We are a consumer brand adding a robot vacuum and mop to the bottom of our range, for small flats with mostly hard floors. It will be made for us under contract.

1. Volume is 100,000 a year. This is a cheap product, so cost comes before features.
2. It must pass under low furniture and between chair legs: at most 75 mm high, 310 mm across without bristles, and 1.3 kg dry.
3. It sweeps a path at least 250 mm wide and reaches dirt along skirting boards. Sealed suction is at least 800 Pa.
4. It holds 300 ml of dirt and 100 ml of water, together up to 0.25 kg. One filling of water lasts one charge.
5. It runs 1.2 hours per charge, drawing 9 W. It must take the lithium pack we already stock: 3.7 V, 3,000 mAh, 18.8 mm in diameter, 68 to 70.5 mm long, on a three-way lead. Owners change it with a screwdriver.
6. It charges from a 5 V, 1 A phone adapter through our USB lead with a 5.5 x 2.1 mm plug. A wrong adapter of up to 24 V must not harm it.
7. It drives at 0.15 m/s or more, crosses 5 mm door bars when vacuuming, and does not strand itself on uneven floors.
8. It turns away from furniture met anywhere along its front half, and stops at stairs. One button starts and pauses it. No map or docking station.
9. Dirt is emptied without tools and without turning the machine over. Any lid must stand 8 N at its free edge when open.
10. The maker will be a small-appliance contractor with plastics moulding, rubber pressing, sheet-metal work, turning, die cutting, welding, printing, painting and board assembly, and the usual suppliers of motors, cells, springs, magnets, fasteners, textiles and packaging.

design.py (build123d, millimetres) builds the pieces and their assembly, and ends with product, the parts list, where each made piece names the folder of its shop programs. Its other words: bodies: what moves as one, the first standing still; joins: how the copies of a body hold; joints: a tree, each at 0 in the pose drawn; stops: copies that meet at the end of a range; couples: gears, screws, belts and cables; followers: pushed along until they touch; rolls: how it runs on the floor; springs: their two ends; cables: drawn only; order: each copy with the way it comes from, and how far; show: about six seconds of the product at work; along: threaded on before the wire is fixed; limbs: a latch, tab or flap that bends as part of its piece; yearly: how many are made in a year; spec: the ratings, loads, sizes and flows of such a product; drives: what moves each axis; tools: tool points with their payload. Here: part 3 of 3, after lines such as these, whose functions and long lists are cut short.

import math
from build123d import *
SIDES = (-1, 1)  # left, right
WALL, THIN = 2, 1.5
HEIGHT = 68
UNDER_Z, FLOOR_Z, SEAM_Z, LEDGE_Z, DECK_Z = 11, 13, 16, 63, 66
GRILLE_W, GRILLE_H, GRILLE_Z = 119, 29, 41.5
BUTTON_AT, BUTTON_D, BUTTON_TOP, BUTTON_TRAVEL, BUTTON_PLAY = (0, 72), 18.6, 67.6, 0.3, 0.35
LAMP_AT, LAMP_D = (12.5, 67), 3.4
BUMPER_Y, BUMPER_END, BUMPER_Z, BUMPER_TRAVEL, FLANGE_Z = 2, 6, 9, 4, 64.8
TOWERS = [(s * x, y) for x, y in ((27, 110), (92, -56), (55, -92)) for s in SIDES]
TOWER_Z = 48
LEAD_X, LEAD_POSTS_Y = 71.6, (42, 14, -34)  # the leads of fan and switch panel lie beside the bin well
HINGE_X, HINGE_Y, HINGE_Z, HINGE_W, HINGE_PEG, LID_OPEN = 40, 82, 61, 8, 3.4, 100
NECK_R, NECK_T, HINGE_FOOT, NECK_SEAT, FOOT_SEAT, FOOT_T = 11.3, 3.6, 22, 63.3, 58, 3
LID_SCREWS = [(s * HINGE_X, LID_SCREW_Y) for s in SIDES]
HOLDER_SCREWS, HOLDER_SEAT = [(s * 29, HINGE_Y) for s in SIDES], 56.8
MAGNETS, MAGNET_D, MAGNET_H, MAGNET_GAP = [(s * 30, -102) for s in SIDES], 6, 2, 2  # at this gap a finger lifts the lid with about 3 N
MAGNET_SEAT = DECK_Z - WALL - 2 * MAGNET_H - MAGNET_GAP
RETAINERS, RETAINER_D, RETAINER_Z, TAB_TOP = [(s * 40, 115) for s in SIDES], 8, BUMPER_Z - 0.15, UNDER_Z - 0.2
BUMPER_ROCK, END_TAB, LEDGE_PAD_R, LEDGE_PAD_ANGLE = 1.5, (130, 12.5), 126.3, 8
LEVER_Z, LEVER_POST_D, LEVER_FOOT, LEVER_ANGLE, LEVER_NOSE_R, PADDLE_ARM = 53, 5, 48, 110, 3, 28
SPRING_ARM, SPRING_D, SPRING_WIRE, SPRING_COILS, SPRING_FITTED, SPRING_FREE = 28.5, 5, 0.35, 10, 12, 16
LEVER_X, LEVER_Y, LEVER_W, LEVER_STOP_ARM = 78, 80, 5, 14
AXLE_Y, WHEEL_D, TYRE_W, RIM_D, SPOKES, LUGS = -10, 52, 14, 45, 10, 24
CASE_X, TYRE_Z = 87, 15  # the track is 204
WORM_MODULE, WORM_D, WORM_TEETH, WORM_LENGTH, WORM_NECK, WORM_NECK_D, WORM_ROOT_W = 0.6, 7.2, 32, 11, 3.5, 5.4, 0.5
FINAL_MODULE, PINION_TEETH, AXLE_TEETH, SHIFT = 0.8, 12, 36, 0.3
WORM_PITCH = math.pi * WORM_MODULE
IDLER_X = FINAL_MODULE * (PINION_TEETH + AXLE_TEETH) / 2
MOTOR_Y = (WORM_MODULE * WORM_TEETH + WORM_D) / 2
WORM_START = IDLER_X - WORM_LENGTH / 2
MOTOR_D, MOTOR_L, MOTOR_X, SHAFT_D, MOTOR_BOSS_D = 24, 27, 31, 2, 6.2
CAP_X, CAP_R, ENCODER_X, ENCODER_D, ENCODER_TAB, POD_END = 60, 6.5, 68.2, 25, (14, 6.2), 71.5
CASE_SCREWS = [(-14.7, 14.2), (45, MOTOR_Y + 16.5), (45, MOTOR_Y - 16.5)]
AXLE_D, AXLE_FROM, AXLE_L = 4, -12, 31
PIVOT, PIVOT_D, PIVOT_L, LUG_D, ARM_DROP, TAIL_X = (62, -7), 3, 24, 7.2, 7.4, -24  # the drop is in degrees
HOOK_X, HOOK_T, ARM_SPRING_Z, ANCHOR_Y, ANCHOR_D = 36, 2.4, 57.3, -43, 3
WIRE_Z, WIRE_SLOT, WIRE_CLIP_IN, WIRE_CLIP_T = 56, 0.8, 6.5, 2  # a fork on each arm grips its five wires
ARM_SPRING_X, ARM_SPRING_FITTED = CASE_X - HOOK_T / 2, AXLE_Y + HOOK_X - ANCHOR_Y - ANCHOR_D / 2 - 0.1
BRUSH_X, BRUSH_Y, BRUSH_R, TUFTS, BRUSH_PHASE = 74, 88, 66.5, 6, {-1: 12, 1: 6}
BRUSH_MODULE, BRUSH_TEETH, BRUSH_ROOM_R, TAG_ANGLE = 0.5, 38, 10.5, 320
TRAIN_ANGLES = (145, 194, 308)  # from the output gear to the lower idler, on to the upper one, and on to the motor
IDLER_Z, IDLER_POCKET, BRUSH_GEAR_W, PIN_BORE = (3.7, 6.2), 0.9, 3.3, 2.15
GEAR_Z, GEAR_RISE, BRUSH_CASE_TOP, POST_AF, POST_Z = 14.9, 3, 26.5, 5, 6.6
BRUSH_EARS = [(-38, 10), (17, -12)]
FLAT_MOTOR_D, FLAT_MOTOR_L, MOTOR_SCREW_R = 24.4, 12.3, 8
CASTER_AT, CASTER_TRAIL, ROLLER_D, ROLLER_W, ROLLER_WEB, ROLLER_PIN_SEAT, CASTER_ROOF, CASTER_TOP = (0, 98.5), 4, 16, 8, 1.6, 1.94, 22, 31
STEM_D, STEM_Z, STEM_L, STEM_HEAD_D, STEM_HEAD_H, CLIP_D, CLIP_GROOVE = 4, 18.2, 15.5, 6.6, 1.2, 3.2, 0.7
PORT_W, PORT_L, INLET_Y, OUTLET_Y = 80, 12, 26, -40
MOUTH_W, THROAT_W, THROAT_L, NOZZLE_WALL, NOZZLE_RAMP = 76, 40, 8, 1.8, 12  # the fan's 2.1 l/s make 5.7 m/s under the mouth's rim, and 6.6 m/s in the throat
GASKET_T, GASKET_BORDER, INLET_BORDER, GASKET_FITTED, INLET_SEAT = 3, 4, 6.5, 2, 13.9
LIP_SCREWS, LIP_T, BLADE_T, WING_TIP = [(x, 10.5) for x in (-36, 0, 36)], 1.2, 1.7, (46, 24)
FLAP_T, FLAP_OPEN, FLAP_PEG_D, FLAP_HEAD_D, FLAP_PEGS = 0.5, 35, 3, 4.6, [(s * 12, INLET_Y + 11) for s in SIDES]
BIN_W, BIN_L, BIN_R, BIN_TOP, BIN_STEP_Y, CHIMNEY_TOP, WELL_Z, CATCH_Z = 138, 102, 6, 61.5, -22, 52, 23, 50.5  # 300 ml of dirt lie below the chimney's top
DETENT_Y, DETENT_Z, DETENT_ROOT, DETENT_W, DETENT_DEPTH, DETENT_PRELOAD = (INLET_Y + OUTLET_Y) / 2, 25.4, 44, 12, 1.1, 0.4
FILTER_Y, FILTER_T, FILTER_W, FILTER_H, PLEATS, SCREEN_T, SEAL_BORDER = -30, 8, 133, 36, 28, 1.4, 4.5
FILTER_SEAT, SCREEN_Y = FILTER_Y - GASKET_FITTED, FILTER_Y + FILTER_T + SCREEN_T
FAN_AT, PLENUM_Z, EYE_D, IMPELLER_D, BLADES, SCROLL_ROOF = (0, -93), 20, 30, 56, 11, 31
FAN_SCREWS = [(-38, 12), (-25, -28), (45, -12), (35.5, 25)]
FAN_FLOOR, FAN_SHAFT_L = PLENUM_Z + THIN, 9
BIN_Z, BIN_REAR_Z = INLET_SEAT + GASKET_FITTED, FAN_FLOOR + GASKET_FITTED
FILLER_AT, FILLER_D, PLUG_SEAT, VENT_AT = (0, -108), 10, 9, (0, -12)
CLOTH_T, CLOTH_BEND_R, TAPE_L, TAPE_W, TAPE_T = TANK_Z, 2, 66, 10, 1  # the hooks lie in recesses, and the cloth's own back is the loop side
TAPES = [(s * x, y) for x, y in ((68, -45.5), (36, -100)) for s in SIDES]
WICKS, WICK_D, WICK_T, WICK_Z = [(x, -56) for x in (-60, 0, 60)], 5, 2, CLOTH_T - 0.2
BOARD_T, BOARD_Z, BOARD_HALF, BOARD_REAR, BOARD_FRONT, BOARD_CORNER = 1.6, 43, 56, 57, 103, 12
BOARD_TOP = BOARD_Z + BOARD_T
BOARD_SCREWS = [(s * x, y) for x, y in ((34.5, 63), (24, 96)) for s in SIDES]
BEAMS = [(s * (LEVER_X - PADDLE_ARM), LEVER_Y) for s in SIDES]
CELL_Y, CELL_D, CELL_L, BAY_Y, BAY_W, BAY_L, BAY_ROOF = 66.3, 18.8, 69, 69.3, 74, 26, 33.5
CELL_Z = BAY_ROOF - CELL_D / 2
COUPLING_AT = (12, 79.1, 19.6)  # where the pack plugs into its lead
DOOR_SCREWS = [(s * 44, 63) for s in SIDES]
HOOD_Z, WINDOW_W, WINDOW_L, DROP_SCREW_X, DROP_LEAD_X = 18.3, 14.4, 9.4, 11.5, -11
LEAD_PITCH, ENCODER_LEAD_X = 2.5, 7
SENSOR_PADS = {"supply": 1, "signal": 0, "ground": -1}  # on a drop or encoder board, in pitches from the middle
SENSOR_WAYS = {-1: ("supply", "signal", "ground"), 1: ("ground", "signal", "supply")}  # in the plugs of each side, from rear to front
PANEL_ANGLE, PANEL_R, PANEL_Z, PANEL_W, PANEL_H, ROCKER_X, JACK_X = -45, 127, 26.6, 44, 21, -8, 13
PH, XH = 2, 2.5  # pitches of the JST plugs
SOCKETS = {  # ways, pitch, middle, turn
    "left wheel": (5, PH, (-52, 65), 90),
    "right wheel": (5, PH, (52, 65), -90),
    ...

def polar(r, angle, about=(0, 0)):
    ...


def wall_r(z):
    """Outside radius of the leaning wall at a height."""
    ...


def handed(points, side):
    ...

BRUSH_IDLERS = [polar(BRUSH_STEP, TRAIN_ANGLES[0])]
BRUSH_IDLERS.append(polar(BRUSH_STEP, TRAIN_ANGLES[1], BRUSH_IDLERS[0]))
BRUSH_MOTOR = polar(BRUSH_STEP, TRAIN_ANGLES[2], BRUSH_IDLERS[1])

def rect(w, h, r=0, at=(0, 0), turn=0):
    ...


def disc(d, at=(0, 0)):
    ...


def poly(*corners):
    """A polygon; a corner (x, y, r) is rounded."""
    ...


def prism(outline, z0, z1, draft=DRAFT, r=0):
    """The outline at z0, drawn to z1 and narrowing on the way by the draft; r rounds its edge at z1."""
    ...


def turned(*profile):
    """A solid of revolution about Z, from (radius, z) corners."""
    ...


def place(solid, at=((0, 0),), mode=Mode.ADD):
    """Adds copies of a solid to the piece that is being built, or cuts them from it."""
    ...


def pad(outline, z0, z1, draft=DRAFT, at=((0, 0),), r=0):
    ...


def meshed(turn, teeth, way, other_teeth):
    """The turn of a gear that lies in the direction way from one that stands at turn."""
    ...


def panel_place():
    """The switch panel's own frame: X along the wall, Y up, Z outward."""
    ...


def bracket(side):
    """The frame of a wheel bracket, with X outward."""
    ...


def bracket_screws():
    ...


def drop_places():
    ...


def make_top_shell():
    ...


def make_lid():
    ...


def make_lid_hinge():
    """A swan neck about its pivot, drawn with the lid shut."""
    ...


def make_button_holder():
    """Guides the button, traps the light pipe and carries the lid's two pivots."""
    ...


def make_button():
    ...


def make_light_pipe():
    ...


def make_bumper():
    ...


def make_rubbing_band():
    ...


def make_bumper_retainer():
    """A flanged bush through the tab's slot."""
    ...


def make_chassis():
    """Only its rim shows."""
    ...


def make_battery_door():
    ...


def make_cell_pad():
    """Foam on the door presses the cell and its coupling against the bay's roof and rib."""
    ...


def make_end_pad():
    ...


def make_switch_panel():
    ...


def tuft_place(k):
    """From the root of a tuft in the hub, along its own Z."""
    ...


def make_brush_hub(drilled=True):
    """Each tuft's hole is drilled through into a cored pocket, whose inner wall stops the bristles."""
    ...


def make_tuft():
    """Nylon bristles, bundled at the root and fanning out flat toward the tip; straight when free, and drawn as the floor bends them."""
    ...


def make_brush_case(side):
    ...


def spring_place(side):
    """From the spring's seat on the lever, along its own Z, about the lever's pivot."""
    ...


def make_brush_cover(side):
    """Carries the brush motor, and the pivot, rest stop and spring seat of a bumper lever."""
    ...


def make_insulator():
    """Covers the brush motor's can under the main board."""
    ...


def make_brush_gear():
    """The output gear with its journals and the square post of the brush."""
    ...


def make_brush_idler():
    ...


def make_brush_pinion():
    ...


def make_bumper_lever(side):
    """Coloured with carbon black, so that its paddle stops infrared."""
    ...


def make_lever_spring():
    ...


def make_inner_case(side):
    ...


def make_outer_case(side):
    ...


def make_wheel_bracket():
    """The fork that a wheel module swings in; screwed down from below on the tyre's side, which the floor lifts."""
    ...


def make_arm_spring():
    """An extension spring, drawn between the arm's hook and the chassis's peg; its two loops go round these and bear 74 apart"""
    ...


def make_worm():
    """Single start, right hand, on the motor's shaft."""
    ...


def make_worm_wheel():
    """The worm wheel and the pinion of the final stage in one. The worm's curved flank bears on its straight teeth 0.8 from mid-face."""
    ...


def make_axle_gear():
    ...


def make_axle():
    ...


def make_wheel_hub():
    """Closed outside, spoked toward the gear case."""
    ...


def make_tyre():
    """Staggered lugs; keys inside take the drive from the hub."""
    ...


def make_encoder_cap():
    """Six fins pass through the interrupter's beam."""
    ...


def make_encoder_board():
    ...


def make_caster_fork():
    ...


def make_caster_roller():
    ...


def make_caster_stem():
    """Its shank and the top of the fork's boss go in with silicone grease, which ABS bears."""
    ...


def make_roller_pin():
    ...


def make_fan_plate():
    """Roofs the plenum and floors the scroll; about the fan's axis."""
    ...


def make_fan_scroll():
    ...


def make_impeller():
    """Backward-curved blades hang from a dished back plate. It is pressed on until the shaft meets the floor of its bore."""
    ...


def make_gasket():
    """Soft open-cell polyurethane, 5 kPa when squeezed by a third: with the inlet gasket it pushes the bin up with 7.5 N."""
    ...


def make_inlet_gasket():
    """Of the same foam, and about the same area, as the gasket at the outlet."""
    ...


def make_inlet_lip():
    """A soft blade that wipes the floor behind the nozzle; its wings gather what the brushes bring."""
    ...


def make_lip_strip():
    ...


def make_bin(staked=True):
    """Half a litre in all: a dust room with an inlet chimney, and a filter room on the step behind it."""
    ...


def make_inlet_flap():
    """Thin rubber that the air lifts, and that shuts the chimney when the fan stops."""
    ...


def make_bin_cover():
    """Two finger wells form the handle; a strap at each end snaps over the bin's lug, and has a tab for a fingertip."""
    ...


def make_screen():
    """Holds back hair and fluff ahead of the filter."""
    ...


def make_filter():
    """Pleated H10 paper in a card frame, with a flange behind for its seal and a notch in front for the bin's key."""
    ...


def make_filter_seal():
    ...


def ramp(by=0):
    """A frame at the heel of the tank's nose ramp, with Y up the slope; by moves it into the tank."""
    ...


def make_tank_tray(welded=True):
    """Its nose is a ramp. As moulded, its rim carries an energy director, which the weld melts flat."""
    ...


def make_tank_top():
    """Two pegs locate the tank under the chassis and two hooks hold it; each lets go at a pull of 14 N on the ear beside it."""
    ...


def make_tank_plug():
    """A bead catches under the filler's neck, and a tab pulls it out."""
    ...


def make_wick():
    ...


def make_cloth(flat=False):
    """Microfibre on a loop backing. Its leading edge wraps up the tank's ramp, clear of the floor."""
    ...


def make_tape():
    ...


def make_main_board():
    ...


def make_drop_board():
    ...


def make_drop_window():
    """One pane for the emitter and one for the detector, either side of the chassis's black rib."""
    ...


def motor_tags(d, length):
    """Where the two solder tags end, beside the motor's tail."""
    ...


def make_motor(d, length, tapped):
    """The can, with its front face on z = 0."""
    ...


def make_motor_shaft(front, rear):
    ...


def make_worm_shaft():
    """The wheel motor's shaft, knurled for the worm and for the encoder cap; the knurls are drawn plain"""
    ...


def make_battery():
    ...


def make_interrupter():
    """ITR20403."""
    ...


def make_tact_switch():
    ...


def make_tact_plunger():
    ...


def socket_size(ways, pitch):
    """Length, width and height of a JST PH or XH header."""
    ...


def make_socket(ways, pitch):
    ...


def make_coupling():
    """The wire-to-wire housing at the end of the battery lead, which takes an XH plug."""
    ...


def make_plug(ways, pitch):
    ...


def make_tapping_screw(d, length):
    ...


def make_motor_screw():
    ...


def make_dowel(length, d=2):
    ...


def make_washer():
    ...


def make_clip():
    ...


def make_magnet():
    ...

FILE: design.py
def make_rocker():
    with BuildPart() as switch:
        pad(rect(19, 12.7), 0, -11, 0)
        pad(rect(21, 15, 1), 0, 2, 0)
        place(Plane.XZ * prism(poly((9.5, -1.85), (10.1, -1.85), (9.5, -7)), -3, 3, 0), [Rot(0, 0, a) for a in (0, 180)])
        place(Plane.XZ * prism(poly((-8.3, 2), (8.3, 2), (8.3, 5), (0, 3.1), (-8.3, 3)), -5, 5, 0))
        pad(rect(0.8, 4.8), -11, -17, 0, [(s * 3.5, 0) for s in SIDES])
    return switch.part


def make_jack():
    with BuildPart() as jack:
        place(turned((0, -9), (3.25, -9), (3.25, -8), (4, -8), (4, 0), (5, 0), (5, 2), (2.85, 2), (2.85, -7), (1, -7), (1, 1), (0, 1)))
        pad(rect(0.5, 2.4), -9, -13, 0, [(s * 2.2, 0) for s in SIDES])
    return jack.part


def make_jack_nut():
    with BuildPart() as nut:
        pad(poly(*[polar(7.5, a) for a in range(30, 390, 60)]) - disc(8), 0, 4, 0)
    return nut.part


# ---------------------------------------------------------------- where things lie

UP, DOWN = (0, 0, 1), (0, 0, -1)
FLIP = Rot(180, 0, 0)
HAND = {-1: "left", 1: "right"}
NUMBER = {-1: 1, 1: 2}


def module(side):
    """The frame of a wheel module."""
    return Plane((side * CASE_X, AXLE_Y, WHEEL_D / 2), (0, 1, 0), (1, 0, 0)).location


def arm_spring(side):
    """From the arm's hook back to the anchor, along its own Z."""
    return Pos(side * ARM_SPRING_X, AXLE_Y + HOOK_X, ARM_SPRING_Z) * Rot(90, 0, 0)


def outward(side):
    return Location() if side > 0 else FLIP


def wheel_motor(side):
    return module(side) * Pos(MOTOR_X, MOTOR_Y) * Rot(0, -90, 0) * Rot(0, 0, 90)


def encoder(side):
    return module(side) * Pos(ENCODER_X + BOARD_T, MOTOR_Y) * Rot(0, -90, 0) * Rot(0, 0, 90)


def brush(side):
    return Pos(side * BRUSH_X, BRUSH_Y)


def lever_pivot(side):
    return Pos(side * LEVER_X, LEVER_Y)


def bearing(angle, side):
    """A direction of the right-hand brush gearbox, for either side."""
    return angle if side > 0 else 180 - angle


def brush_train(side):
    """The places of the two idlers and the motor's pinion, with their teeth in mesh."""
    turn, places = BRUSH_PHASE[side], []
    heights = (GEAR_Z, GEAR_Z + GEAR_RISE, GEAR_Z + GEAR_RISE + IDLER_Z[0])
    for at, way, z in zip(handed([*BRUSH_IDLERS, BRUSH_MOTOR], side), TRAIN_ANGLES, heights):
        turn = meshed(turn, BRUSH_TEETH, bearing(way, side), PINION_TEETH)
        places.append(brush(side) * Pos(*at, z) * Rot(0, 0, turn))
    return places


def brush_motor(side):
    return brush(side) * Pos(side * BRUSH_MOTOR[0], BRUSH_MOTOR[1], BRUSH_CASE_TOP + WALL) * Rot(0, 0, bearing(TAG_ANGLE, side)) * FLIP


def socket_place(name):
    at, turn = SOCKETS[name][2:]
    return Pos(*at, BOARD_Z) * Rot(0, 180, 0) if name == "battery" else Pos(*at, BOARD_TOP) * Rot(0, 0, turn)


def sockets_of(ways, pitch):
    return [name for name, socket in SOCKETS.items() if socket[:2] == (ways, pitch)]


def point(location, *at):
    return tuple((location * Pos(*at)).position)


FAN = Pos(*FAN_AT)
FAN_MOTOR = FAN * Pos(0, 0, SCROLL_ROOF + THIN) * Rot(0, 0, 90) * FLIP
CASTER = Pos(*CASTER_AT)
ROLLER = CASTER * Pos(0, -CASTER_TRAIL, ROLLER_D / 2) * Rot(0, 90, 0)
DROP_BOARDS = [p * Pos(0, 0, HOOD_Z + 1.2 + BOARD_T) * FLIP for p in drop_places()]
WORM_TURN = 270 - 360 * (WORM_LENGTH / 2 / WORM_PITCH)
COUPLING = Pos(*COUPLING_AT) * Rot(0, 90, 0)
TAPE_PLACES = [*(Pos(*at, CLOTH_T) for at in TAPES), *(ramp(-TAPE_T) * Pos(s * (TAPE_L / 2 + 1), TAPE_W / 2 + 2.3) for s in SIDES)]

SCREWS = {  # every 2.3 x 8 tapping screw, by what it holds
    **{f"{HAND[s]} case": [module(s) * Pos(*at, s * WALL) * outward(s) for at in CASE_SCREWS] for s in SIDES},
    "brackets": [p * Pos(0, 0, UNDER_Z) * FLIP for p in bracket_screws()],
    "gearboxes": [brush(s) * Pos(*at, BRUSH_CASE_TOP + THIN) for s in SIDES for at in handed(BRUSH_EARS, s)],
    "levers": [lever_pivot(s) * Pos(0, 0, LEVER_Z + WALL + 0.75) for s in SIDES],
    "fan": [FAN * Pos(*at, FAN_FLOOR + THIN) for at in FAN_SCREWS],
    "lip": [Pos(*at, INLET_SEAT) for at in LIP_SCREWS],
    "drops": [p * Pos(DROP_SCREW_X, 0) * FLIP for p in DROP_BOARDS],
    "board": [Pos(*at, BOARD_TOP) for at in BOARD_SCREWS],
    "holder": [Pos(*at, HOLDER_SEAT - THIN) * FLIP for at in HOLDER_SCREWS],
    "retainers": [Pos(*at, FLOOR_Z - THIN) * FLIP for at in RETAINERS],
    "door": [Pos(*at, UNDER_Z) * FLIP for at in DOOR_SCREWS],
    **{f"{HAND[s]} brush": [brush(s) * Pos(0, 0, POST_Z - 1.3) * FLIP] for s in SIDES},
    "lid": [Pos(*at, FOOT_SEAT - FOOT_T) * FLIP for at in LID_SCREWS],
}


def copies(piece, places):
    return [p * piece for p in places]


if __name__ == "__main__":
    assembly = Compound(children=[
        Location() * make_chassis(),  # Chassis-1
        Location() * make_top_shell(),  # Top shell-1
        Location() * make_lid(),  # Lid-1
        *copies(make_lid_hinge(), [Plane((s * HINGE_X, HINGE_Y, HINGE_Z), (0, 1, 0), (1, 0, 0)).location for s in SIDES]),  # Lid hinge
        *copies(make_magnet(), [Pos(*at, z) for z in (DECK_Z - WALL - MAGNET_H, MAGNET_SEAT) for at in MAGNETS]),  # Magnet
        Location() * make_button(),  # Button-1
        Location() * make_button_holder(),  # Button holder-1
        Pos(*LAMP_AT) * make_light_pipe(),  # Light pipe-1
        Pos(0, BUMPER_Y) * make_bumper(),  # Bumper-1
        Pos(0, BUMPER_Y) * make_rubbing_band(),  # Rubbing band-1
        *copies(make_bumper_retainer(), [Pos(*at) for at in RETAINERS]),  # Bumper retainer
        lever_pivot(-1) * make_bumper_lever(-1),  # Left bumper lever-1
        lever_pivot(1) * make_bumper_lever(1),  # Right bumper lever-1
        *copies(make_lever_spring(), [lever_pivot(s) * spring_place(s) for s in SIDES]),  # Lever spring
        *copies(make_washer(), [p * Pos(0, 0, -0.5) for p in SCREWS["levers"]]),  # Washer
        module(-1) * make_inner_case(-1),  # Left inner case-1
        module(-1) * make_outer_case(-1),  # Left outer case-1
        module(1) * make_inner_case(1),  # Right inner case-1
        module(1) * make_outer_case(1),  # Right outer case-1
        *copies(make_wheel_bracket(), map(bracket, SIDES)),  # Wheel bracket
        *copies(make_dowel(PIVOT_L, PIVOT_D), [module(s) * Pos(*PIVOT, -PIVOT_L / 2) for s in SIDES]),  # Arm pin
        *copies(make_arm_spring(), map(arm_spring, SIDES)),  # Arm spring
        *copies(make_motor(MOTOR_D, MOTOR_L, False), map(wheel_motor, SIDES)),  # Wheel motor
        *copies(make_worm_shaft(), map(wheel_motor, SIDES)),  # Wheel motor shaft
        *copies(make_worm(), [module(s) * Pos(WORM_START, MOTOR_Y) * Rot(0, 90, 0) * Rot(0, 0, WORM_TURN) for s in SIDES]),  # Worm
        *copies(make_encoder_cap(), [module(s) * Pos(CAP_X, MOTOR_Y) * Rot(0, 90, 0) for s in SIDES]),  # Encoder cap
        *copies(make_encoder_board(), map(encoder, SIDES)),  # Encoder board
        *copies(make_interrupter(), [*(encoder(s) * Pos(-CAP_R, 0, BOARD_T) for s in SIDES), *(Pos(*at, BOARD_TOP) for at in BEAMS)]),  # Interrupter
        *copies(make_worm_wheel(), [module(s) * Pos(IDLER_X, 0) * outward(s) for s in SIDES]),  # Worm wheel
        *copies(make_dowel(16), [module(s) * Pos(IDLER_X, 0) * outward(s) * Pos(0, 0, -10.4) for s in SIDES]),  # Worm wheel pin
        *copies(make_axle_gear(), [module(s) * Rot(0, 0, 180 / AXLE_TEETH) * outward(s) for s in SIDES]),  # Axle gear
        *copies(make_axle(), [module(s) * outward(s) * Pos(0, 0, AXLE_FROM) for s in SIDES]),  # Axle
        *copies(make_wheel_hub(), [module(s) * outward(s) * Pos(0, 0, TYRE_Z) for s in SIDES]),  # Wheel hub
        *copies(make_tyre(), [module(s) * outward(s) * Pos(0, 0, TYRE_Z) for s in SIDES]),  # Tyre
        brush(-1) * make_brush_case(-1),  # Left brush case-1
        brush(1) * make_brush_case(1),  # Right brush case-1
        brush(-1) * make_brush_cover(-1),  # Left brush cover-1
        brush(1) * make_brush_cover(1),  # Right brush cover-1
        *copies(make_motor(FLAT_MOTOR_D, FLAT_MOTOR_L, True), map(brush_motor, SIDES)),  # Brush motor
        *copies(make_insulator(), [Pos(point(brush_motor(s), 0, 0, -FLAT_MOTOR_L)) for s in SIDES]),  # Insulator
        *copies(make_motor_shaft(6.7, FLAT_MOTOR_L), [Location(brush_motor(s).position, brush_train(s)[2].orientation) * FLIP for s in SIDES]),  # Brush motor shaft
        *copies(make_brush_pinion(), [brush_train(s)[2] for s in SIDES]),  # Brush pinion
        *copies(make_brush_idler(), [p for s in SIDES for p in brush_train(s)[:2]]),  # Brush idler
        *copies(make_dowel(12), [brush(s) * Pos(*at, FLOOR_Z + 2 * k) for s in SIDES for k, at in enumerate(handed(BRUSH_IDLERS, s))]),  # Pin
        *copies(make_brush_gear(), [brush(s) * Rot(0, 0, BRUSH_PHASE[s]) for s in SIDES]),  # Brush gear
        *copies(make_brush_hub(), [brush(s) * Rot(0, 0, BRUSH_PHASE[s]) for s in SIDES]),  # Brush hub
        *copies(make_tuft(), [brush(s) * Rot(0, 0, BRUSH_PHASE[s]) * tuft_place(k) for s in SIDES for k in range(TUFTS)]),  # Tuft
        CASTER * make_caster_fork(),  # Caster fork-1
        ROLLER * make_caster_roller(),  # Caster roller-1
        ROLLER * Pos(0, 0, -ROLLER_W / 2 - 2.62) * make_roller_pin(),  # Roller pin-1
        CASTER * Pos(0, 0, STEM_Z) * make_caster_stem(),  # Caster stem-1
        CASTER * Pos(0, 0, CASTER_TOP + 0.2) * make_clip(),  # Caster clip-1
        FAN * make_fan_plate(),  # Fan plate-1
        FAN * make_fan_scroll(),  # Fan scroll-1
        FAN * make_impeller(),  # Impeller-1
        FAN_MOTOR * make_motor(MOTOR_D, MOTOR_L, True),  # Fan motor-1
        Pos(FAN_MOTOR.position) * FLIP * make_motor_shaft(FAN_SHAFT_L, MOTOR_L),  # Fan motor shaft-1
        Pos(0, OUTLET_Y, FAN_FLOOR) * make_gasket(),  # Gasket-1
        Pos(0, 0, INLET_SEAT) * make_inlet_gasket(),  # Inlet gasket-1
        Location() * make_inlet_lip(),  # Inlet lip-1
        Location() * make_lip_strip(),  # Lip strip-1
        Location() * make_bin(),  # Dust bin-1
        Pos(0, 0, CHIMNEY_TOP) * make_inlet_flap(),  # Inlet flap-1
        Location() * make_bin_cover(),  # Bin cover-1
        Pos(0, SCREEN_Y, BIN_REAR_Z + THIN) * Rot(90, 0, 0) * make_screen(),  # Screen-1
        Pos(0, FILTER_Y, BIN_REAR_Z + THIN) * make_filter(),  # Filter-1
        Pos(0, FILTER_Y, BIN_REAR_Z + THIN + FILTER_H / 2) * Rot(90, 0, 0) * make_filter_seal(),  # Filter seal-1
        Location() * make_tank_tray(),  # Tank tray-1
        Location() * make_tank_top(),  # Tank top-1
        Pos(*FILLER_AT) * make_tank_plug(),  # Tank plug-1
        *copies(make_wick(), [Pos(*at, WICK_Z) for at in WICKS]),  # Wick
        *copies(make_tape(), TAPE_PLACES),  # Hook tape
        Location() * make_cloth(),  # Mop cloth-1
        Pos(0, 0, BOARD_Z) * make_main_board(),  # Main board-1
        Pos(*BUTTON_AT, BOARD_TOP) * make_tact_switch(),  # Tact switch-1
        Pos(*BUTTON_AT, BOARD_TOP) * make_tact_plunger(),  # Tact plunger-1
        *copies(make_socket(2, PH), map(socket_place, sockets_of(2, PH))),  # Socket PH2
        *copies(make_socket(3, PH), map(socket_place, sockets_of(3, PH))),  # Socket PH3
        *copies(make_socket(5, PH), map(socket_place, sockets_of(5, PH))),  # Socket PH5
        *copies(make_socket(2, XH), map(socket_place, sockets_of(2, XH))),  # Socket XH2
        *copies(make_socket(3, XH), map(socket_place, sockets_of(3, XH))),  # Socket XH3
        *copies(make_socket(4, XH), map(socket_place, sockets_of(4, XH))),  # Socket XH4
        *copies(make_plug(2, PH), map(socket_place, sockets_of(2, PH))),  # Plug PH2
        *copies(make_plug(3, PH), map(socket_place, sockets_of(3, PH))),  # Plug PH3
        *copies(make_plug(5, PH), map(socket_place, sockets_of(5, PH))),  # Plug PH5
        *copies(make_plug(2, XH), map(socket_place, sockets_of(2, XH))),  # Plug XH2
        *copies(make_plug(3, XH), [socket_place("battery"), COUPLING]),  # Plug XH3
        *copies(make_plug(4, XH), map(socket_place, sockets_of(4, XH))),  # Plug XH4
        *copies(make_drop_window(), drop_places()),  # Drop window
        *copies(make_drop_board(), DROP_BOARDS),  # Drop board
        Pos(0, CELL_Y, CELL_Z) * Rot(0, 90, 0) * make_battery(),  # Battery-1
        *copies(make_end_pad(), [Pos(s * CELL_L / 2, CELL_Y, CELL_Z) * Rot(0, s * 90, 0) for s in SIDES]),  # End pad
        Location() * make_battery_door(),  # Battery door-1
        Pos(0, BAY_Y, UNDER_Z + THIN) * make_cell_pad(),  # Cell pad-1
        COUPLING * make_coupling(),  # Battery coupling-1
        panel_place() * make_switch_panel(),  # Switch panel-1
        panel_place() * Pos(ROCKER_X, 0) * make_rocker(),  # Master switch-1
        panel_place() * Pos(JACK_X, 0) * make_jack(),  # Charge socket-1
        panel_place() * Pos(JACK_X, 0, -5.8) * make_jack_nut(),  # Socket nut-1
        *copies(make_motor_screw(), [m * Pos(0, s * MOTOR_SCREW_R, t) for m, t in ((brush_motor(-1), WALL), (brush_motor(1), WALL), (FAN_MOTOR, THIN)) for s in SIDES]),  # Motor screw
        *copies(make_tapping_screw(2.3, 8), [p for places in SCREWS.values() for p in places]),  # Screw
        *copies(make_tapping_screw(2.9, 9.5), [Pos(*at, TOWER_Z - WALL) * FLIP for at in TOWERS]),  # Shell screw
    ])


# ---------------------------------------------------------------- product


def made(name, material, finish, **more):
    return {name: {"folder": name.lower().replace(" ", "_"), "material": material, "finish": finish, **more}}


def bought(name, sold_as, finish=None, **more):
    return {name: {"bought": sold_as, **({"finish": finish} if finish else {}), **more}}


def several(name, *numbers):
    return [f"{name}-{n}" for n in numbers]


def screws(held):
    names = list(SCREWS)
    first = sum(len(SCREWS[n]) for n in names[: names.index(held)])
    return several("Screw", *range(first + 1, first + 1 + len(SCREWS[held])))


def connector(kind, name):
    ways, pitch = SOCKETS[name][:2]
    return f"{kind} {'PH' if pitch == PH else 'XH'}{ways}-{sockets_of(ways, pitch).index(name) + 1}"


def tufts(side):
    return several("Tuft", *(k + 1 + TUFTS * (side > 0) for k in range(TUFTS)))


def put(names, way=None, travel=30):
    return {"put": [names] if isinstance(names, str) else names, **({"from": list(way), "travel": travel} if way else {})}


def group(name, *steps):
    return {"group": name, "steps": list(steps)}


def hinge(name, at, axis, on="frame", **more):
    return {"name": name, "type": "hinge", "on": on, "moves": name, "at": list(at), "axis": list(axis), **more}


def wire(d, colour, *corners, clip=None):
    """A wire through these corners, bent round each at three diameters. From a clip (body, point) after its first bend, it moves with that body."""
    p = [Vector(c) for c in corners]
    ways = [(b - a).normalized() for a, b in zip(p, p[1:])]
    through = [(p[0], ways[0])]
    for corner, before, after in zip(p[1:], ways, ways[1:]):
        back = 3.05 * d * math.tan(math.radians(before.get_angle(after)) / 2)
        through += [(corner - before * back, before), (corner + after * back, after)]
    through.append((p[-1], ways[-1]))
    if clip:
        through.insert(3, (Vector(clip[1]), ways[1]))
    on = ["frame"] * 3 + [clip[0] if clip else "frame"] * (len(through) - 3)
    return {"d": d, "finish": f"{colour} plastic", "through": [[body, [round(v, 2) for v in at], [round(v, 3) for v in way]] for body, (at, way) in zip(on, through)]}


def ways_of(name):
    """Where the wires leave a plug, from rear to front or from left to right."""
    ways, pitch = SOCKETS[name][:2]
    top = socket_size(ways, pitch)[2] + 1.8
    return sorted((point(socket_place(name), (k - (ways - 1) / 2) * pitch, 0, top) for k in range(ways)), key=lambda p: round(p[0] + p[1], 2))


def leads():
    motor, sensor, power = 1.1, 0.9, 1.5  # 26, 28 and 22 AWG
    pair, colours = ("red", "black"), {"supply": "red", "signal": "yellow", "ground": "black"}
    low, high, out = 57.6, 60.2, []
    sensor_pad = lambda board, x, role: point(board, x, SENSOR_PADS[role] * LEAD_PITCH, 0)
    for s, board in zip(SIDES, (DROP_BOARDS[0], DROP_BOARDS[2])):
        inner_first = lambda points: sorted(points, key=lambda p: s * p[0])
        plug = ways_of(f"{HAND[s]} wheel")
        # The wheel's wires take up the arm's swing between their plug and its clip, which keeps it from their solder joints
        clip = lambda y: (f"{HAND[s]} arm", (s * (CASE_X - WIRE_CLIP_IN - WIRE_CLIP_T), y, WIRE_Z))
        for (x, y, z), tag, colour in zip(plug, inner_first(point(wheel_motor(s), *t) for t in motor_tags(MOTOR_D, MOTOR_L)), pair):
            out.append(wire(motor, colour, (x, y, z), (x, y, WIRE_Z), (tag[0], y, WIRE_Z), tag, clip=clip(y)))
        for (x, y, z), role in zip(plug[2:], SENSOR_WAYS[s]):
            end = sensor_pad(encoder(s), ENCODER_LEAD_X, role)
            out.append(wire(sensor, colours[role], (x, y, z), (x, y, WIRE_Z), (end[0], y, WIRE_Z), (end[0], y, end[2]), end, clip=clip(y)))
        for k, ((x, y, z), role) in enumerate(zip(ways_of(f"{HAND[s]} drop"), SENSOR_WAYS[s])):
            end = sensor_pad(board, DROP_LEAD_X, role)
            out.append(wire(sensor, colours[role], (x, y, z), (x, y, high), (s * (97 + 1.3 * k), y, high), (*end[:2], high), end))
        for k, ((x, y, z), tag, colour) in enumerate(zip(ways_of(f"{HAND[s]} brush"), inner_first(point(brush_motor(s), *t) for t in motor_tags(FLAT_MOTOR_D, FLAT_MOTOR_L)), pair)):
            beside = (s * (60 + 2 * k), LEVER_Y + 6.5 + 2 * k)
            out.append(wire(motor, colour, (x, y, z), (x, y, low), (*beside, low), (*beside, 45), (*tag[:2], 45), tag))
    for (x, y, z), role in zip(ways_of("front drop"), SENSOR_WAYS[-1]):
        end = sensor_pad(DROP_BOARDS[1], DROP_LEAD_X, role)
        out.append(wire(sensor, colours[role], (x, y, z), (x, y, low), (x, end[1], low), (*end[:2], low), end))
    behind, arch = BOARD_REAR - 2, 58.4
    for k, ((x, y, z), tag, colour) in enumerate(zip(ways_of("fan"), sorted((point(FAN_MOTOR, *t) for t in motor_tags(MOTOR_D, MOTOR_L)), reverse=True), pair)):
        over, drop, climb, run, floor, rib, gap = x - 7.5 - 3 * k, -56 - 1.7 * k, -52 - 1.7 * k, 37 + 1.7 * k, 15.2 + 1.7 * k, 21 + 1.7 * k, -BIN_L / 2 - 5
        out.append(wire(power, colour, (x, y, z), (x, y, arch), (over, behind, arch), (over, behind, run), (drop, behind, run), (drop, behind, floor), (-LEAD_X, behind, floor),
                        (-LEAD_X, -42, floor), (-LEAD_X, gap, rib), (climb, gap, rib), (climb, gap, run), (tag[0], -66, run), (tag[0], -66, tag[2]), tag))
    for k, ((x, y, z), colour) in enumerate(zip(ways_of("battery"), ("white", "black", "red"))):  # the coupling comes 20 mm out of the bay with the cell, to be parted by hand
        back, mouth = (point(COUPLING, (1 - k) * XH, 0, along) for along in (-8, socket_size(3, XH)[2] + 1.8))
        out.append(wire(power, colour, (x, y, z), (x, y, back[2]), back))
        out.append(wire(power, colour, mouth, (29, *mouth[1:]), (32, CELL_Y + math.sqrt(CELL_D**2 / 4 - (CELL_Z - mouth[2]) ** 2), mouth[2])))
    tags = [point(panel_place(), x + s * half, 0, z) for x, half, z in ((ROCKER_X, 3.5, -16), (JACK_X, 2.2, -12)) for s in SIDES]
    for k, ((x, y, z), tag, colour) in enumerate(zip(ways_of("panel"), tags, ("red", "orange", "yellow", "black"))):
        run, floor = 37 + 1.7 * k, 15.2 + 1.7 * k
        out.append(wire(power, colour, (x, y, z), (x, y, arch), (x, behind, arch), (x, behind, run), (56 + 1.7 * k, behind, run), (56 + 1.7 * k, behind, floor), (LEAD_X, behind, floor), (LEAD_X, 2 * k - 44, floor), (LEAD_X + 5 * k - 1, -58, PANEL_Z), tag))
    return out


WHITE, BLACK, GREY, NATURAL, POM = "white plastic", "black plastic", "dark grey plastic", "#e8e4d8 plastic", "acetal (POM)"
WHEEL_MOTOR = "carbon brush motor 260, 3.7 V 1.5 W, 6700 rpm, 1.3 mNm, shaft long and knurled at both ends"
FLAT_MOTOR = "carbon brush motor 300, 3.7 V 0.5 W, 5400 rpm, 0.6 mNm"
FAST_MOTOR = "carbon brush motor 260, 3.7 V 5 W, 14000 rpm, 2.4 mNm"
TACT = "tact switch 6 x 6 x 9.5, 1.6 N, with its own return spring"
TAPPED = [{"male": False, "d": 2, "pitch": 0.4, "from": [0, s * MOTOR_SCREW_R, 0], "to": [0, s * MOTOR_SCREW_R, -3.5]} for s in SIDES]
STAGE = -BRUSH_TEETH / PINION_TEETH
LEVER_SWING = [0, 9]
ROCK_TRAVEL = RETAINERS[1][0] * math.sin(math.radians(BUMPER_ROCK))  # one side stays on its stop while the other goes in

bodies = {
    "frame": ["Chassis-1"],
    "lid": ["Lid-1", *several("Lid hinge", 1, 2), *several("Magnet", 1, 2), *screws("lid")],
    "bin": ["Dust bin-1", "Inlet flap-1", "Bin cover-1", "Screen-1", "Filter-1", "Filter seal-1"],
    "button": ["Button-1", "Tact plunger-1"],  # the plunger stays in its switch when the button lifts through its play
    "bumper": ["Bumper-1", "Rubbing band-1"],
    "fan": ["Impeller-1", "Fan motor shaft-1"],
    "caster": ["Caster fork-1", "Caster stem-1", "Caster clip-1", "Roller pin-1"],
    "roller": ["Caster roller-1"],
}
joints = [
    hinge("lid", (0, HINGE_Y, HINGE_Z), (-1, 0, 0), range=[0, LID_OPEN], holds_by="hand"),  # magnets hold it shut, and its weight holds it open past centre
    {"name": "bin", "type": "slide", "on": "frame", "moves": "bin", "at": [0, 0, BIN_TOP], "axis": UP, "range": [0, 55], "comes_out": True, "after": {"lid": LID_OPEN}, "holds_by": "hand"},  # seated, the two tongues hold it
    {"name": "button", "type": "slide", "on": "frame", "moves": "button", "at": [*BUTTON_AT, DECK_Z], "axis": DOWN, "range": [-BUTTON_PLAY, BUTTON_TRAVEL], "holds_by": ["Tact switch-1", "Tact plunger-1"]},
    {"name": "bumper", "type": "turn-slide", "on": "frame", "moves": "bumper", "at": [0, RETAINERS[0][1], UNDER_Z], "axis": [0, -1, 0], "about": UP,
     "range": {"slide": [0, BUMPER_TRAVEL], "turn": [-BUMPER_ROCK, BUMPER_ROCK]}, "after": {"bumper.slide": ROCK_TRAVEL}},
    hinge("fan", (*FAN_AT, SCROLL_ROOF), DOWN),
    hinge("caster", (*CASTER_AT, CASTER_ROOF), UP),  # bore and thrust face are greased for life
    hinge("roller", ROLLER.position, (1, 0, 0), on="caster"),
]
stops = [
    {"joint": "lid", "at": 0, "between": ["Lid-1", "Top shell-1"]},
    {"joint": "lid", "at": LID_OPEN, "between": ["Lid hinge-1", "Top shell-1"]},
    {"joint": "bin", "at": 0, "between": ["Dust bin-1", "Gasket-1"]},
    {"joint": "button", "at": -BUTTON_PLAY, "between": ["Button-1", "Top shell-1"]},
    {"joint": "button", "at": BUTTON_TRAVEL, "between": ["Tact plunger-1", "Tact switch-1"]},
    *({"joint": "bumper.slide", "at": at, "between": ["Bumper-1", "Bumper retainer-1"]} for at in (0, BUMPER_TRAVEL)),
    *({"joint": "bumper.turn", "at": s * BUMPER_ROCK, "between": ["Bumper-1", f"Bumper retainer-{NUMBER[s]}"]} for s in SIDES),
]
joins = [
    *([f"Magnet-{n}", "Lid-1" if n < 3 else "Top shell-1", "glue"] for n in (1, 2, 3, 4)),
    ["Button-1", "Tact plunger-1", "rests"],
    ["Rubbing band-1", "Bumper-1", "glue"],
    ["Impeller-1", "Fan motor shaft-1", "press"],
    ["Caster stem-1", "Caster fork-1", "press"],
    ["Roller pin-1", "Caster fork-1", "press"],
    ["Inlet gasket-1", "Chassis-1", "glue"],
    ["Gasket-1", "Fan plate-1", "glue"],
    ["Dust bin-1", "Inlet flap-1", "stake"],
    ["Cell pad-1", "Battery door-1", "glue"],
    *([f"End pad-{n}", "Battery-1", "glue"] for n in (1, 2)),
    ["Plug XH3-2", "Battery coupling-1", "press"],
    ["Filter seal-1", "Filter-1", "glue"],
    ["Bin cover-1", "Dust bin-1", "snap"],
    ["Tank top-1", "Tank tray-1", "weld"],  # ultrasonic, on the energy director of the tray
    ["Tank top-1", "Chassis-1", "snap"],  # it floats 0.7 up and down on its hooks, and pulls off for filling
    ["Tank plug-1", "Tank top-1", "press"],
    *([f"Wick-{n}", "Tank tray-1", "press"] for n in (1, 2, 3)),
    *([f"Hook tape-{n}", piece, how] for n in range(1, 7) for piece, how in (("Tank tray-1", "glue"), ("Mop cloth-1", "sew"))),  # the hooks catch in the cloth's loops, and let go for washing
    ["Master switch-1", "Switch panel-1", "snap"],
    *([part, "Main board-1", "solder"] for part in ("Tact switch-1", "Interrupter-3", "Interrupter-4", *(connector("Socket", n) for n in SOCKETS))),
    *([connector("Plug", n), connector("Socket", n), "press"] for n in SOCKETS),  # held by the friction catch of their series
]
couples, followers, springs, order = [], [], [], []
FLAP_ROOT = FLAP_PEGS[0][1] - FLAP_HEAD_D / 2 - 0.5
limbs = [{"name": "flap", "of": "Inlet flap-1", "at": [0, FLAP_ROOT, CHIMNEY_TOP + FLAP_T], "axis": [-1, 0, 0], "range": [0, FLAP_OPEN], "box": [[-THROAT_W, 0, -1], [THROAT_W, FLAP_ROOT, 1]]}]
# Wheel: 1.3 mNm through 96 to 1 at 40%. Brush: 0.6 mNm through 31.8 to 1 at 80%. The fan is driven directly.
drives = [{"joint": "fan", "by": ["Fan motor-1", "Fan motor shaft-1"], "rated": 0.0024, "peak": 0.01, "speed": 84000}]

for s in SIDES:
    h, n, Hand, out = HAND[s], NUMBER[s], HAND[s].capitalize(), (s, 0, 0)
    idlers, pins = several("Brush idler", 2 * n - 1, 2 * n), several("Pin", 2 * n - 1, 2 * n)
    arm, cases = f"{h} arm", [f"{Hand} inner case-1", f"{Hand} outer case-1"]
    lever, train = f"{Hand} bumper lever-1", [p.position for p in brush_train(s)]
    bodies |= {
        arm: [*cases, *screws(f"{h} case"), f"Wheel motor-{n}", f"Worm wheel pin-{n}", f"Encoder board-{n}", f"Interrupter-{n}"],
        f"{h} wheel": [f"Tyre-{n}", f"Wheel hub-{n}", f"Axle-{n}", f"Axle gear-{n}"],
        f"{h} worm wheel": [f"Worm wheel-{n}"],
        f"{h} wheel rotor": [f"Wheel motor shaft-{n}", f"Worm-{n}", f"Encoder cap-{n}"],
        f"{h} brush": [f"Brush hub-{n}", f"Brush gear-{n}", *tufts(s), *screws(f"{h} brush")],
        f"{h} lower idler": idlers[:1],
        f"{h} upper idler": idlers[1:],
        f"{h} brush rotor": [f"Brush motor shaft-{n}", f"Brush pinion-{n}"],
        f"{h} lever": [lever],
    }
    joints += [
        hinge(arm, point(module(s), *PIVOT, 0), (1, 0, 0), range=[0, ARM_DROP], lifted=True),  # the wheel drops where the floor falls away under it
        hinge(f"{h} wheel", point(module(s), 0, 0, s * TYRE_Z), (1, 0, 0), on=arm),
        hinge(f"{h} worm wheel", point(module(s), IDLER_X, 0, 0), (1, 0, 0), on=arm),
        hinge(f"{h} wheel rotor", wheel_motor(s).position, (0, 1, 0), on=arm),
        hinge(f"{h} brush", point(brush(s), 0, 0, GEAR_Z), (0, 0, s)),
        *(hinge(f"{h} {name}", at, (0, 0, s)) for name, at in zip(("lower idler", "upper idler", "brush rotor"), train)),
        hinge(f"{h} lever", point(lever_pivot(s), 0, 0, LEVER_Z), (0, 0, s), range=LEVER_SWING),
    ]
    stops += [
        {"joint": arm, "at": 0, "between": [cases[1], "Top shell-1"]},
        {"joint": arm, "at": ARM_DROP, "between": [cases[1], "Chassis-1"]},
        {"joint": f"{h} lever", "at": 0, "between": [lever, f"{Hand} brush cover-1"]},
    ]
    couples += [
        {"follows": f"{h} worm wheel", "drive": f"{h} wheel", "ratio": -AXLE_TEETH / PINION_TEETH, "between": [f"Worm wheel-{n}", f"Axle gear-{n}"]},
        {"follows": f"{h} wheel rotor", "drive": f"{h} worm wheel", "ratio": WORM_TEETH, "between": [f"Worm-{n}", f"Worm wheel-{n}"]},
        {"follows": f"{h} lower idler", "drive": f"{h} brush", "ratio": STAGE, "between": [idlers[0], f"Brush gear-{n}"]},
        {"follows": f"{h} upper idler", "drive": f"{h} lower idler", "ratio": STAGE, "between": idlers[::-1]},
        {"follows": f"{h} brush rotor", "drive": f"{h} upper idler", "ratio": STAGE, "between": [f"Brush pinion-{n}", idlers[1]]},
    ]
    drives += [
        {"joint": f"{h} wheel", "by": [f"Wheel motor-{n}", f"Wheel motor shaft-{n}"], "rated": 0.05, "peak": 0.15, "speed": 420},
        {"joint": f"{h} brush", "by": [f"Brush motor-{n}", f"Brush motor shaft-{n}"], "rated": 0.015, "peak": 0.05, "speed": 1020},
    ]
    tongue = sorted(s * (BIN_W / 2 + x) for x in (-2.5, 2.5))
    limbs.append({"name": f"{h} tongue", "of": "Top shell-1", "at": [s * (BIN_W / 2 + 1), DETENT_Y, DETENT_ROOT], "axis": [0, -s, 0], "range": [0, 5],
                  "box": [[tongue[0], DETENT_Y - DETENT_W / 2 - 1, WELL_Z - 0.1], [tongue[1], DETENT_Y + DETENT_W / 2 + 1, DETENT_ROOT]]})
    followers += [
        {"joint": f"{h} lever", "between": [lever, "Bumper-1"], "toward": -1},
        {"joint": f"{h} tongue", "between": [f"{h} tongue", "Dust bin-1"], "toward": -1},
    ]
    seat = lever_pivot(s) * spring_place(s)
    springs.append({"copy": f"Lever spring-{n}", "from": [f"{h} lever", point(seat, 0, 0, 0)], "to": ["frame", point(seat, 0, 0, SPRING_FITTED)]})
    springs.append({"copy": f"Arm spring-{n}", "from": [arm, point(arm_spring(s), 0, 0, 0)], "to": ["frame", point(arm_spring(s), 0, 0, ARM_SPRING_FITTED)]})
    joins += [
        *([f"{a}-{n}", f"{b}-{n}", "press"] for a, b in (("Worm", "Wheel motor shaft"), ("Encoder cap", "Wheel motor shaft"), ("Axle gear", "Axle"), ("Wheel hub", "Axle"), ("Tyre", "Wheel hub"), ("Brush pinion", "Brush motor shaft"))),
        [f"Interrupter-{n}", f"Encoder board-{n}", "solder"],
        [f"Insulator-{n}", f"Brush motor-{n}", "glue"],
        *([pin, f"{Hand} brush case-1", "press"] for pin in pins),
        *([tuft, f"Brush hub-{n}", "press"] for tuft in tufts(s)),  # each is driven in on a wire staple
    ]
    order += [
        group(f"{h} encoder", put(f"Encoder board-{n}"), put(f"Interrupter-{n}", (0, -1, 0), 10)),
        group(f"{h} wheel motor", put([f"Wheel motor-{n}", f"Wheel motor shaft-{n}"]), put(f"Worm-{n}", (0, -1, 0)), put(f"Encoder cap-{n}", (0, 1, 0), 10), put(f"@{h} encoder", (0, 1, 0), 10)),
        group(f"{h} axle", put(f"Axle-{n}"), put(f"Axle gear-{n}", (-s, 0, 0), 20)),
        group(f"{h} wheel", put(f"Wheel hub-{n}"), put(f"Tyre-{n}", (-s, 0, 0), 20)),
        group(f"{h} module", put(f"{Hand} inner case-1"), put(f"Worm wheel pin-{n}", out), put(f"@{h} axle", out), put(f"Worm wheel-{n}", out),
              put(f"@{h} wheel motor", out, 40), put(f"{Hand} outer case-1", out, 40), put(screws(f"{h} case"), out), put(f"@{h} wheel", out),
              put(f"Wheel bracket-{n}", DOWN, 15), put(f"Arm pin-{n}", out)),
        group(f"{h} brush motor", put(f"{Hand} brush cover-1"), put([f"Brush motor-{n}", f"Brush motor shaft-{n}"], UP, 45),
              put(several("Motor screw", 2 * n - 1, 2 * n), DOWN, 15), put(f"Brush pinion-{n}", DOWN, 15), put(f"Insulator-{n}", UP, 20)),
        group(f"{h} gearbox", put(f"{Hand} brush case-1"), put(pins, UP, 20), put(f"Brush gear-{n}", UP), put(idlers[0], UP, 20), put(idlers[1], UP, 20), put(f"@{h} brush motor", UP, 20)),
        group(f"{h} brush", put(f"Brush hub-{n}"), *(put(tuft, Plane(Rot(0, 0, BRUSH_PHASE[s]) * tuft_place(k)).z_dir, 12) for k, tuft in enumerate(tufts(s)))),
    ]

panel_out, on_top = Plane(panel_place()).z_dir, [n for n in SOCKETS if n != "battery"]
order += [
    group("caster", put("Caster fork-1"), put("Caster stem-1", DOWN, 35), put("Caster roller-1", DOWN, 20), put("Roller pin-1", (-1, 0, 0), 20)),
    group("fan", put("Fan scroll-1"), put(["Fan motor-1", "Fan motor shaft-1"], UP, 20), put(several("Motor screw", 5, 6), DOWN, 20), put("Impeller-1", DOWN, 20)),
    group("panel", put("Switch panel-1"), put(["Master switch-1", "Charge socket-1"], panel_out), put("Socket nut-1", -panel_out, 20)),
    group("board", put("Main board-1"), put(["Tact switch-1", "Tact plunger-1"], UP, 10), put(["Interrupter-3", "Interrupter-4", *(connector("Socket", n) for n in on_top)], UP, 10), put(connector("Socket", "battery"), DOWN, 10),
          put(connector("Plug", "battery"), DOWN, 10)),

    group("holder", put("Button holder-1"), put("Lid hinge-1", (-1, 0, 0), 10), put("Lid hinge-2", (1, 0, 0), 10)),
    group("lid", put("Lid-1"), put(several("Magnet", 1, 2), DOWN, 10)),
    group("bumper", put("Bumper-1"), put("Rubbing band-1", (0, 1, 0), 130)),
    group("filter", put("Filter-1"), put("Filter seal-1", (0, -1, 0), 10)),
    group("bin", put("Dust bin-1"), put("Inlet flap-1", UP, 30), put("@filter", UP, 45), put("Screen-1", UP, 45), put("Bin cover-1", UP, 20)),
    group("top", put("Top shell-1"), put(several("Magnet", 3, 4), UP, 15), put(["Button-1", "Light pipe-1"], DOWN, 60), put("@bin", UP, 55), put("@lid", UP, 15),
          put("@holder", DOWN, 60), put(screws("holder") + screws("lid"), DOWN, 50)),
    group("door", put("Battery door-1"), put("Cell pad-1", UP, 10)),
    group("battery", put("Battery-1"), put("End pad-1", (-1, 0, 0), 10), put("End pad-2", (1, 0, 0), 10)),
    group("coupling", put("Battery coupling-1"), put("Plug XH3-2", (1, 0, 0), 10)),
    group("tank", put("Tank tray-1"), put(several("Wick", 1, 2, 3), DOWN, 10), put("Tank top-1", UP, 10), put("Tank plug-1", UP, 20), put(several("Hook tape", *range(1, 7)), DOWN, 10), put("Mop cloth-1", DOWN, 10)),
    put("Chassis-1"),
    put(several("Drop window", 1, 2, 3), UP, 45), put(several("Drop board", 1, 2, 3), UP, 45), put(screws("drops"), UP, 45),
    put("Inlet lip-1", DOWN, 15), put("Lip strip-1", DOWN, 15), put(screws("lip"), UP, 50), put("Inlet gasket-1", UP, 50),
    put("@caster", DOWN, 35), put("Caster clip-1", (-1, 0, 0), 12),
    put(["@left gearbox", "@right gearbox"], UP, 55), put(screws("gearboxes"), UP, 45),
    put(["@left module", "@right module"], UP, 60), put(screws("brackets"), DOWN, 20), put(several("Arm spring", 1, 2), UP, 15),
    put("Fan plate-1", UP, 45), put("@fan", UP, 45), put(screws("fan"), UP, 50), put("Gasket-1", UP, 45),
    put("@panel", UP, 50),
    put("@board", UP, 25), put(screws("board"), UP, 30), put([connector("Plug", n) for n in on_top], UP, 20),
    put(["Left bumper lever-1", "Right bumper lever-1"], UP, 20), put(several("Washer", 1, 2), UP, 10), put(screws("levers"), UP, 20),
    put(several("Lever spring", 1, 2), UP, 15),
    put("@top", UP, 60), put(several("Shell screw", *range(1, 7)), DOWN, 60),
    put("@bumper", (0, 1, 0), 140), put(several("Bumper retainer", 1, 2), DOWN, 15), put(screws("retainers"), DOWN, 25),
    put(["@left brush", "@right brush"], DOWN, 15), put(screws("left brush") + screws("right brush"), DOWN, 20),
    put("@coupling", DOWN, 30), put("@battery", DOWN, 35), put("@door", DOWN, 20), put(screws("door"), DOWN, 25),
    put("@tank", DOWN, 30),
]

sweeping = lambda turns: {"left brush": 360 * turns, "right brush": 360 * turns, "fan": 1440 * turns}

product = {
    "name": "Robot vacuum and mop",
    "yearly": 100000,
    "pieces": {
        **made("Chassis", "ABS", BLACK),
        **made("Top shell", "ABS", WHITE),
        **made("Lid", "ABS", WHITE),
        **made("Lid hinge", "PC", WHITE),
        **made("Button", "ABS", WHITE),
        **made("Button holder", "PA6-GF30", NATURAL),
        **made("Light pipe", "PC", "clear"),
        **made("Bumper", "ABS", WHITE),
        **made("Rubbing band", "rubber EPDM", WHITE),
        **made("Bumper retainer", POM, BLACK),
        **{k: v for hand in ("Left", "Right") for name, material, finish in (
            ("bumper lever", POM, BLACK), ("inner case", POM, GREY), ("outer case", POM, GREY),
            ("brush case", POM, GREY), ("brush cover", POM, GREY)) for k, v in made(f"{hand} {name}", material, finish).items()},
        **made("Lever spring", "stainless steel 304", "stainless steel"),
        **made("Wheel bracket", POM, GREY),
        **made("Arm spring", "stainless steel 304", "stainless steel"),
        **made("Insulator", "PET", "clear"),
        **made("Worm", "brass C360", "brass"),
        **made("Encoder cap", POM, BLACK),
        **made("Worm wheel", POM, NATURAL),
        **made("Axle gear", "PA6", NATURAL),
        **made("Axle", "cold-heading steel C10C", "zinc steel"),
        **made("Wheel hub", "PA6", "grey plastic"),
        **made("Tyre", "TPE", "black rubber"),
        **made("Brush pinion", "PA6", NATURAL),
        **made("Brush idler", POM, NATURAL),
        **made("Brush gear", "PA6", NATURAL),
        **made("Brush hub", "PP", BLACK),
        **made("Caster fork", POM, BLACK),
        **made("Caster roller", "PA6", NATURAL),
        **made("Roller pin", "cold-heading steel C10C", "zinc steel"),
        **made("Caster stem", "cold-heading steel C10C", "zinc steel"),
        **made("Fan plate", "ABS", BLACK),
        **made("Fan scroll", "ABS", BLACK),
        **made("Impeller", POM, NATURAL),
        **made("Gasket", "foam", "black foam"),
        **made("Inlet gasket", "foam", "black foam"),
        **made("Cell pad", "foam", "black foam"),
        **made("End pad", "foam", "black foam"),
        **made("Inlet flap", "rubber EPDM", "black rubber"),
        **made("Filter seal", "foam", "black foam"),
        **made("Inlet lip", "TPE", "grey plastic"),
        **made("Lip strip", "ABS", BLACK),
        **made("Dust bin", "ABS", "clear", set=True),
        **made("Bin cover", "ABS", "clear"),
        **made("Screen", "PP", "grey plastic"),
        **made("Tank tray", "ABS", GREY, set=True),
        **made("Tank top", "ABS", GREY),
        **made("Tank plug", "silicone", "grey plastic"),
        **made("Wick", "felt", "white felt"),
        **made("Mop cloth", "fabric", "light grey fabric"),
        **made("Battery door", "ABS", BLACK),
        **made("Switch panel", "ABS", WHITE),
        **made("Drop window", "PC", "clear"),
        **made("Main board", "FR4", "green"),
        **made("Drop board", "FR4", "green"),
        **made("Encoder board", "FR4", "green"),
        **bought("Wheel motor", WHEEL_MOTOR, "zinc steel", grams=29),
        **bought("Wheel motor shaft", WHEEL_MOTOR, "steel", grams=1.2),
        **bought("Brush motor", FLAT_MOTOR, "zinc steel", grams=21, threads=TAPPED),
        **bought("Brush motor shaft", FLAT_MOTOR, "steel", grams=0.5),
        **bought("Fan motor", FAST_MOTOR, "zinc steel", grams=33, threads=TAPPED),
        **bought("Fan motor shaft", FAST_MOTOR, "steel", grams=1),
        **bought("Battery", "lithium-ion battery pack 3.7 V 3000 mAh, one 18650 cell with protection board and thermistor", "blue plastic", grams=52),
        **bought("Interrupter", "slotted infrared photo interrupter ITR20403, 3 mm gap", BLACK, grams=0.3),
        **bought("Tact switch", TACT, BLACK, grams=0.3),
        **bought("Tact plunger", TACT, BLACK, grams=0.1),
        **{k: v for ways, series in ((2, "PH"), (3, "PH"), (5, "PH"), (2, "XH"), (3, "XH"), (4, "XH")) for kind in ("Socket", "Plug")
           for k, v in bought(f"{kind} {series}{ways}", f"JST {series} {kind.lower()}, {ways} ways", WHITE, grams=0.1 * ways).items()},
        **bought("Battery coupling", "XH wire-to-wire socket housing, 3 ways", WHITE, grams=0.6),
        **bought("Master switch", "KCD1 snap-in rocker switch, 6 A", BLACK, grams=3.5),
        **bought("Charge socket", "JACK 5.5x2.1"),
        **bought("Socket nut", "ISO4035 M8x1"),
        **bought("Filter", "pleated H10 air filter 133 x 36 x 8, notched", "white paper", material="card", grams=5),
        **bought("Tuft", "tuft of 0.2 mm nylon bristles", BLACK, material="PA6", grams=0.3, flexible=True),
        **bought("Hook tape", "low-profile hook tape, 10 wide, 1 thick, self-adhesive", "black fabric", material="fabric", grams=0.3),
        **bought("Magnet", "MAGNET 6x2"),
        **bought("Worm wheel pin", "ISO2338 2x16"),
        **bought("Arm pin", "ISO2338 3x24"),
        **bought("Pin", "ISO2338 2x12"),
        **bought("Washer", "ISO7089 M3"),
        **bought("Caster clip", "DIN6799 3.2"),
        **bought("Motor screw", "ISO7045 M2x4"),  # with a locking patch
        **bought("Screw", "TAPPING 2.3x8"),
        **bought("Shell screw", "TAPPING 2.9x9.5"),
    },
    "bodies": bodies,
    "joins": joins,
    "joints": joints,
    "stops": stops,
    "couples": couples,
    "followers": followers,
    "limbs": limbs,
    "springs": springs,
    "drives": drives,
    "tools": [{"on": "Chassis-1", "at": [0, INLET_Y, UNDER_Z], "payload_kg": 0.25}],  # the nozzle; dust and water are all that it carries
    "rolls": {"along": [0, 1, 0], "wheels": [["left wheel", "Tyre-1"], ["right wheel", "Tyre-2"], ["roller", "Caster roller-1"]]},
    # Rails
    #   VBUS     5 V 1 A from the USB lead at the charge socket (panel plug) to the TP4056 charger; a series diode, and a MOSFET that opens over 6.3 V, keep off a reversed or wrong adapter of up to 24 V
    #   VBAT     3.7 V from the protected cell (coupling and battery plug, with its thermistor), through a resettable 3 A fuse to the master switch (panel plug)
    #   VM       3.7 V 2.3 A behind the master switch, which cuts every drive; the controller starts the motors in turn and keeps the sum under the 3 A of the XH plugs
    #   +3V0     0.15 A from a low-drop regulator: controller and radio
    #   SENSORS  3 V 75 mA from +3V0 through a MOSFET: encoders, bumper beams and the drop sensors' pull-ups, all off while the robot is parked
    # Loads and inputs
    #   wheel motors   0.4 A each, 1.2 A stalled: a bridge of four MOSFETs each, wheel plugs (PH, 2 A); a wheel whose encoder stops is cut
    #   encoders       controller timer inputs, wheel plugs
    #   brush motors   0.15 A each, 0.5 A stalled: a MOSFET with a diode and a shunt each, brush plugs (PH); cut after 1 s over 0.35 A
    #   fan motor      1.16 A, as the controller holds it to 4.3 W: two MOSFETs with a diode and a shunt, fan plug (XH, 3 A, 22 AWG); ramped up under 2 A and cut at 2.5 A, so that it never takes its 5.4 A of stall
    #   drop sensors   pulsed emitters and analogue inputs, read lit and dark, drop plugs
    #   bumper beams, button, lamp and buzzer are on the main board; the button pauses all drives; a red charge lamp runs from VBUS
    "cables": leads(),  # a dab of glue relieves each wire at its tag or pad and at the posts
    "order": order,
    "show": [
        {"move": {"button": BUTTON_TRAVEL}, "seconds": 0.2},
        {"move": {"button": 0, "flap": FLAP_OPEN}, "seconds": 0.2},
        {"move": {"roll": 300, **sweeping(4)}, "seconds": 1.6, "steady": True},
        {"move": {"bumper.slide": BUMPER_TRAVEL, **sweeping(4.5)}, "seconds": 0.2},
        {"move": {"bumper.slide": 0, "caster": 180, **sweeping(5)}, "seconds": 0.3},
        {"move": {"roll": 120, **sweeping(7)}, "seconds": 1, "steady": True},
        {"move": {"lid": LID_OPEN, "flap": 0}, "seconds": 0.9},
        {"move": {"bin": 55}, "seconds": 0.7},
        {"move": {"bin": 0}, "seconds": 0.5},
        {"move": {"lid": 0}, "seconds": 0.7},
    ],
    "spec": {
        "size": [None, None, HEIGHT],
        "grams": 1130,
        "volts": 3.7,
        "watts": 9,
        "run_hours": 1.2,
        "loads": [{"joint": "lid", "newtons": 8}],  # the robot tips over at 6 N on its open lid
        "flows": [{"of": "air", "in": [0, INLET_Y, UNDER_Z + 1], "out": [0, 0.7 - wall_r(GRILLE_Z), GRILLE_Z], "open": {"flap": FLAP_OPEN}}],
    },
}
